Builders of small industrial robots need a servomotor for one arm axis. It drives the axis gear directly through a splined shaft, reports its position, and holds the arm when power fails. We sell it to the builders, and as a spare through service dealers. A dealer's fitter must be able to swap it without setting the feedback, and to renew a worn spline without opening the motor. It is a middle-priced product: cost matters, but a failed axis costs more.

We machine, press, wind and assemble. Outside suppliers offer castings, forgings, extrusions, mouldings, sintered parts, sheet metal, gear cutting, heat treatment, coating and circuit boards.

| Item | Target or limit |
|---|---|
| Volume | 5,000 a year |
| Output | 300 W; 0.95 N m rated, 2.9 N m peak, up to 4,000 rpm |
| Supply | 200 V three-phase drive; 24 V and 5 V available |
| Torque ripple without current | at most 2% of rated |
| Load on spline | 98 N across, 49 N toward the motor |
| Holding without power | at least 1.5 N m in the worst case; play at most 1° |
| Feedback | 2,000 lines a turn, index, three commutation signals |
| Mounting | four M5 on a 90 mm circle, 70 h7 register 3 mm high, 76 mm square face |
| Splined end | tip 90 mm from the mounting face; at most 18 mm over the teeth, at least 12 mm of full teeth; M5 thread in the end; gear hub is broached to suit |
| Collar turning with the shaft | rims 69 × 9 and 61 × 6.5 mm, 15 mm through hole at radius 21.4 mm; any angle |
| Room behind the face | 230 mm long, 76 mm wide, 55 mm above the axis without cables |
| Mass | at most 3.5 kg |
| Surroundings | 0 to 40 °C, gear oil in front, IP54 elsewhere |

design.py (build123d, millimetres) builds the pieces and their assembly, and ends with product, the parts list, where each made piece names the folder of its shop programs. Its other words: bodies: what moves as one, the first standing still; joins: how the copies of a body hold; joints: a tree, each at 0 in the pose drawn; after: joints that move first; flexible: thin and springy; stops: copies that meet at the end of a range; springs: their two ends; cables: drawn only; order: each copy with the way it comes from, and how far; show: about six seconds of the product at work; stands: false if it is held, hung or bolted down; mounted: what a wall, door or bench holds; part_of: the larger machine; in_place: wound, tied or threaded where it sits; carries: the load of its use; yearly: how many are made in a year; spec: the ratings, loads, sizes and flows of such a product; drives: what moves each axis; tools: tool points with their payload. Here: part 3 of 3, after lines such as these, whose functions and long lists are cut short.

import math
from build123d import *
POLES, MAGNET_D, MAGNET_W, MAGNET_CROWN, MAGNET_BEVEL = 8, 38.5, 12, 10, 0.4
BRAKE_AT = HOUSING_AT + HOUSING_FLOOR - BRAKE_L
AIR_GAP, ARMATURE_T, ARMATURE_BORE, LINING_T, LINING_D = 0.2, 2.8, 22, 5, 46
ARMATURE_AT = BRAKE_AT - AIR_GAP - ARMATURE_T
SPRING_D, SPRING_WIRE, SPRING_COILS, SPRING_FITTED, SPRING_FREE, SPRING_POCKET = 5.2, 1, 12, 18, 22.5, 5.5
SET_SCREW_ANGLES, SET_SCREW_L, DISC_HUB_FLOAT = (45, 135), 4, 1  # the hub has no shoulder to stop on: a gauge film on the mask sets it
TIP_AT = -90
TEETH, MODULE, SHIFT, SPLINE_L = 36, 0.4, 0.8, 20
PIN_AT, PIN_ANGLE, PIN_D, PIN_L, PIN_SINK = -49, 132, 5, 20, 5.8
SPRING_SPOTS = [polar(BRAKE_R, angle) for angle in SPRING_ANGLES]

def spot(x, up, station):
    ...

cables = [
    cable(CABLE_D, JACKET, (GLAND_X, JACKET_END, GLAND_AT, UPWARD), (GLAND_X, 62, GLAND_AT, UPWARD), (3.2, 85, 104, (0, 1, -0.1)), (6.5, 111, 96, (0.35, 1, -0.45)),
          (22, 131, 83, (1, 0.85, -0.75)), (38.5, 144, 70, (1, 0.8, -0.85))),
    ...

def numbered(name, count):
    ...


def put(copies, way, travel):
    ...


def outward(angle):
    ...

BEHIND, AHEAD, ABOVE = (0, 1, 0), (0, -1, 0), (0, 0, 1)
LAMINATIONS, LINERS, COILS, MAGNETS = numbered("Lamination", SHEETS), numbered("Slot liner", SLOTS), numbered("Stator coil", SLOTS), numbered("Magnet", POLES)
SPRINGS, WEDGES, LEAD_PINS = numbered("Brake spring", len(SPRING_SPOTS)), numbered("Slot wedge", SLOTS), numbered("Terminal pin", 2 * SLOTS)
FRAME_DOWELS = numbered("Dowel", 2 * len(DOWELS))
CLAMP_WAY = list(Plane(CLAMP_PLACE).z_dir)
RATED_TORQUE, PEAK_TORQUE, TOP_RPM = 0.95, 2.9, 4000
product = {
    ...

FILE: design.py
    # In the stator, glue is varnish: the sheets are coated with it, stacked in the die and baked into one pack.
    # Screws other than the earth's, and the gland, go in with a locking sealant, and the housings' joint faces are sealed; neither is listed
    "joins": [
        *[[a, b, "glue"] for a, b in zip(LAMINATIONS, LAMINATIONS[1:])],
        *[[sheet, "Stator frame-1", "press"] for sheet in LAMINATIONS], *[[dowel, "Stator frame-1", "press"] for dowel in FRAME_DOWELS],
        ["Insulator-1", LAMINATIONS[0], "glue"], ["Insulator-2", LAMINATIONS[-1], "glue"], *[[coil, "Insulator-1", "glue"] for coil in COILS],
        *[[pin, other, how] for k, pin in enumerate(LEAD_PINS) for other, how in (("Insulator-2", "press"), (COILS[k // 2], "solder"), ("Connection board-1", "solder"))],
        *[[liner, other, "glue"] for liner, coil, wedge in zip(LINERS, COILS, WEDGES) for other in (coil, wedge)],
        ["Phase socket-1", "Connection board-1", "solder"], ["Phase plug-1", "Phase socket-1", "press"], ["Phase plug-1", "Lead guard-1", "snap"],
        ["Brake socket-1", "Lead guard-1", "snap"], ["Brake plug-1", "Brake socket-1", "press"],
        ["Rotor core-1", "Shaft-1", "press"], ["Balance ring-1", "Shaft-1", "press"], ["Balance ring-2", "Shaft-1", "press"],
        ["Balance ring-1", "Rotor core-1", "glue"], ["Balance ring-2", "Rotor core-1", "glue"],
        *[[magnet, other, "glue"] for magnet in MAGNETS for other in ("Rotor core-1", "Magnet band-1")],
        ["Front bearing inner-1", "Shaft-1", "press"], ["Rear bearing inner-1", "Shaft-1", "press"], ["Front bearing outer-1", "Front bracket-1", "press"],
        ["Bore circlip-1", "Front bracket-1", "snap"], ["Bearing circlip-1", "Shaft-1", "snap"], ["Hub circlip-1", "Shaft-1", "snap"],
        ["Lip seal-1", "Front bracket-1", "press"], ["Collar-1", "Shaft-1", "clamp"], ["Cross pin-1", "Shaft-1", "press"], ["Cross pin-1", "Spline adapter-1", "press"],
        ["Brake coil-1", "Brake body-1", "glue"], ["Lead sleeve-1", "Brake body-1", "glue"],
        ["Gland block-1", "Rear housing-1", "glue"], ["Rating label-1", "Rear housing-1", "glue"],
        ["Code disc-1", "Disc hub-1", "glue"], ["Disc hub-1", "Shaft-1", "glue"], ["Emitter-1", "Encoder base-1", "glue"], ["Mask-1", "Encoder base-1", "glue"],
        *[[dowel, "Encoder base-1", "press"] for dowel in numbered("Board dowel", 2)],
        *[[f"{part}-1", "Encoder board-1", "solder"] for part in ("Photo sensor", "Signal socket", "Emitter socket")],
        ["Signal plug-1", "Signal socket-1", "press"], ["Emitter plug-1", "Emitter socket-1", "press"],
    ],
    "joints": [
        {"name": "shaft", "type": "hinge", "on": "stator", "moves": "rotor", "at": spot(0, 0, 0), "axis": list(AHEAD), "after": {"brake release": AIR_GAP}},
        {"name": "brake release", "type": "slide", "on": "stator", "moves": "armature", "at": spot(0, 0, ARMATURE_AT), "axis": list(BEHIND), "range": [0, AIR_GAP]},
    ],
    "stops": [
        {"joint": "brake release", "at": 0, "between": ["Armature-1", "Friction disc-1"]},
        {"joint": "brake release", "at": AIR_GAP, "between": ["Armature-1", "Brake body-1"]},
    ],
    "springs": [{"copy": name, "from": ["stator", spot(*place, BRAKE_AT - AIR_GAP + SPRING_FITTED)], "to": ["armature", spot(*place, BRAKE_AT - AIR_GAP)]}
                for name, place in zip(SPRINGS, SPRING_SPOTS)],
    "drives": [{"joint": "shaft", "by": ["Stator coil-1", "Magnet-1"], "rated": RATED_TORQUE, "peak": PEAK_TORQUE, "speed": 6 * TOP_RPM, "brake": True}],
    "tools": [{"on": "Spline adapter-1", "at": spot(0, 0, TIP_AT + SPLINE_L / 2), "payload_kg": 10}],  # the radial load allowed on the spline
    "carries": [{"on": ["Spline adapter-1"], "newtons": 98}],
    "cables": cables,
    "order": [
        put("Front bracket-1", ABOVE, 0),
        put(["Front bearing inner-1", "Front bearing outer-1"], BEHIND, 30),
        put("Bore circlip-1", BEHIND, 20),
        {"group": "rotor", "steps": [
            {"put": ["Shaft-1"]},
            put("Balance ring-1", BEHIND, 145), put("Rotor core-1", BEHIND, 145), put("Balance ring-2", BEHIND, 100),
            *[put(magnet, outward(k * 360 / POLES), 15) for k, magnet in enumerate(MAGNETS)],
            {"put": ["Magnet band-1"], "in_place": "wound"}]},  # the rotor is then balanced at its rings, and only now magnetised
        put("@rotor", BEHIND, 95),
        put("Bearing circlip-1", AHEAD, 70),
        put("Lip seal-1", AHEAD, 65),  # back first, over a thin sleeve that covers the cross hole
        {"group": "wound core", "steps": [
            {"put": [LAMINATIONS[0]]},
            *[put(sheet, BEHIND, 2) for sheet in LAMINATIONS[1:]],
            put(LINERS, BEHIND, 55),
            put("Insulator-1", AHEAD, 10), put("Insulator-2", BEHIND, 10), put(LEAD_PINS, BEHIND, 10),
            {"put": COILS, "in_place": "wound"},
            put(WEDGES, BEHIND, 65),
            {"group": "board", "steps": [{"put": ["Connection board-1"]}, put("Phase socket-1", BEHIND, 10)]},
            put("@board", BEHIND, 10)]},
        {"group": "stator", "steps": [{"put": ["Stator frame-1"]}, put("@wound core", BEHIND, 70), put(FRAME_DOWELS[:2], AHEAD, 15), put(FRAME_DOWELS[2:], BEHIND, 15)]},
        put("@stator", BEHIND, 160),  # from here until the rear bearing is in, a centre in the shaft's tail holds it against the magnets' pull
        put("Key-1", outward(PIN_ANGLE), 40),
        put("Brake hub-1", BEHIND, 70),
        put("Hub circlip-1", BEHIND, 60),
        {"group": "brake", "steps": [
            {"put": ["Brake body-1"]},
            put("Brake coil-1", AHEAD, 20), put("Lead sleeve-1", outward(0), 10),
            put(SPRINGS, AHEAD, 20), put(numbered("Spacer", 3), AHEAD, 10), put("Armature-1", AHEAD, 15),
            put("Friction disc-1", AHEAD, 10), put("End plate-1", AHEAD, 10), put(numbered("Plate screw", 3), AHEAD, 20),
            put("Lead guard-1", AHEAD, 10), put(numbered("Guard screw", 3), AHEAD, 30)]},
        {"group": "rear end", "steps": [
            {"put": ["Rear housing-1"]},
            put("@brake", AHEAD, 65), put(numbered("Brake screw", 3), BEHIND, 15),
            put("Gland block-1", ABOVE, 10), put("Gland body-1", ABOVE, 20),
            put("Gland packing-1", ABOVE, 15), put("Thrust washer-1", ABOVE, 10),  # the cable is led in, and its cores get their terminal and plugs
            put("Lock washer-1", AHEAD, 25), put("Earth terminal-1", AHEAD, 25), put("Earth screw-1", AHEAD, 30),
            {"group": "brake plugs", "steps": [{"put": ["Brake socket-1"]}, put("Brake plug-1", ABOVE, 15)]},
            put("@brake plugs", AHEAD, 30), put("Phase plug-1", AHEAD, 30),
            put("Cable gland-1", ABOVE, 10)]},  # tightened on the jacket
        put("@rear end", BEHIND, 95),  # the brake is released through the cable, and the shaft is turned until the hub's teeth enter the disc
        put(["Rear bearing inner-1", "Rear bearing outer-1"], BEHIND, 35),
        put(numbered("Tie bolt", 4), BEHIND, 150),
        put("Wave washer-1", BEHIND, 25),
        put("Encoder base-1", BEHIND, 30), put(numbered("Base screw", 2), BEHIND, 35),

        put("Emitter-1", BEHIND, 20), put("Mask-1", BEHIND, 10), put(numbered("Board dowel", 2), BEHIND, 10),
        {"group": "disc", "steps": [{"put": ["Disc hub-1"]}, put("Code disc-1", BEHIND, 5)]},
        put("@disc", BEHIND, 20),  # down onto a clear gauge film that lies on the mask
        {"group": "sensor board", "steps": [{"put": ["Encoder board-1"]}, put("Photo sensor-1", AHEAD, 5), put(["Signal socket-1", "Emitter socket-1"], BEHIND, 5)]},
        put("@sensor board", BEHIND, 10), put(numbered("Board screw", 4), BEHIND, 10), put(["Signal plug-1", "Emitter plug-1"], BEHIND, 10),
        # Direct current in phase U holds the rotor while the hub is turned to the edge of signal U; screws and retaining compound lock it, and the film is drawn out.
        *[put(f"Set screw-{k + 1}", outward(angle), 35) for k, angle in enumerate(SET_SCREW_ANGLES)],
        put("Cap gasket-1", BEHIND, 30),
        {"group": "cap", "steps": [{"put": ["Encoder cap-1"]}, put("Cable bush-1", AHEAD, 20)]},
        put("@cap", BEHIND, 30), put(numbered("Cap screw", 4), BEHIND, 65),
        put("Collar-1", AHEAD, 55), put("Spline adapter-1", AHEAD, 35), put("Cross pin-1", outward(PIN_ANGLE), 25),
        put("Clamp screw-1", CLAMP_WAY, 45),
        put("Rating label-1", ABOVE, 5),
    ],
    "show": [
        {"move": {"brake release": AIR_GAP}, "seconds": 0.3},
        {"move": {"shaft": 90}, "seconds": 0.8}, {"move": {"shaft": -90}, "seconds": 1}, {"move": {"shaft": 1080}, "seconds": 2.4},
        {"move": {"shaft": 720}, "seconds": 1.2},
        {"move": {"brake release": 0}, "seconds": 0.3},
    ],
    "spec": {
        "grams": 2900,
        "volts": 200, "watts": 300,
        "mates": [["Front bracket-1", "PCD 90"]],
        "loads": [{"joint": "shaft", "newton_metres": PEAK_TORQUE}, {"on": "Spline adapter-1", "newtons": 49, "way": list(BEHIND)}],
    },
}
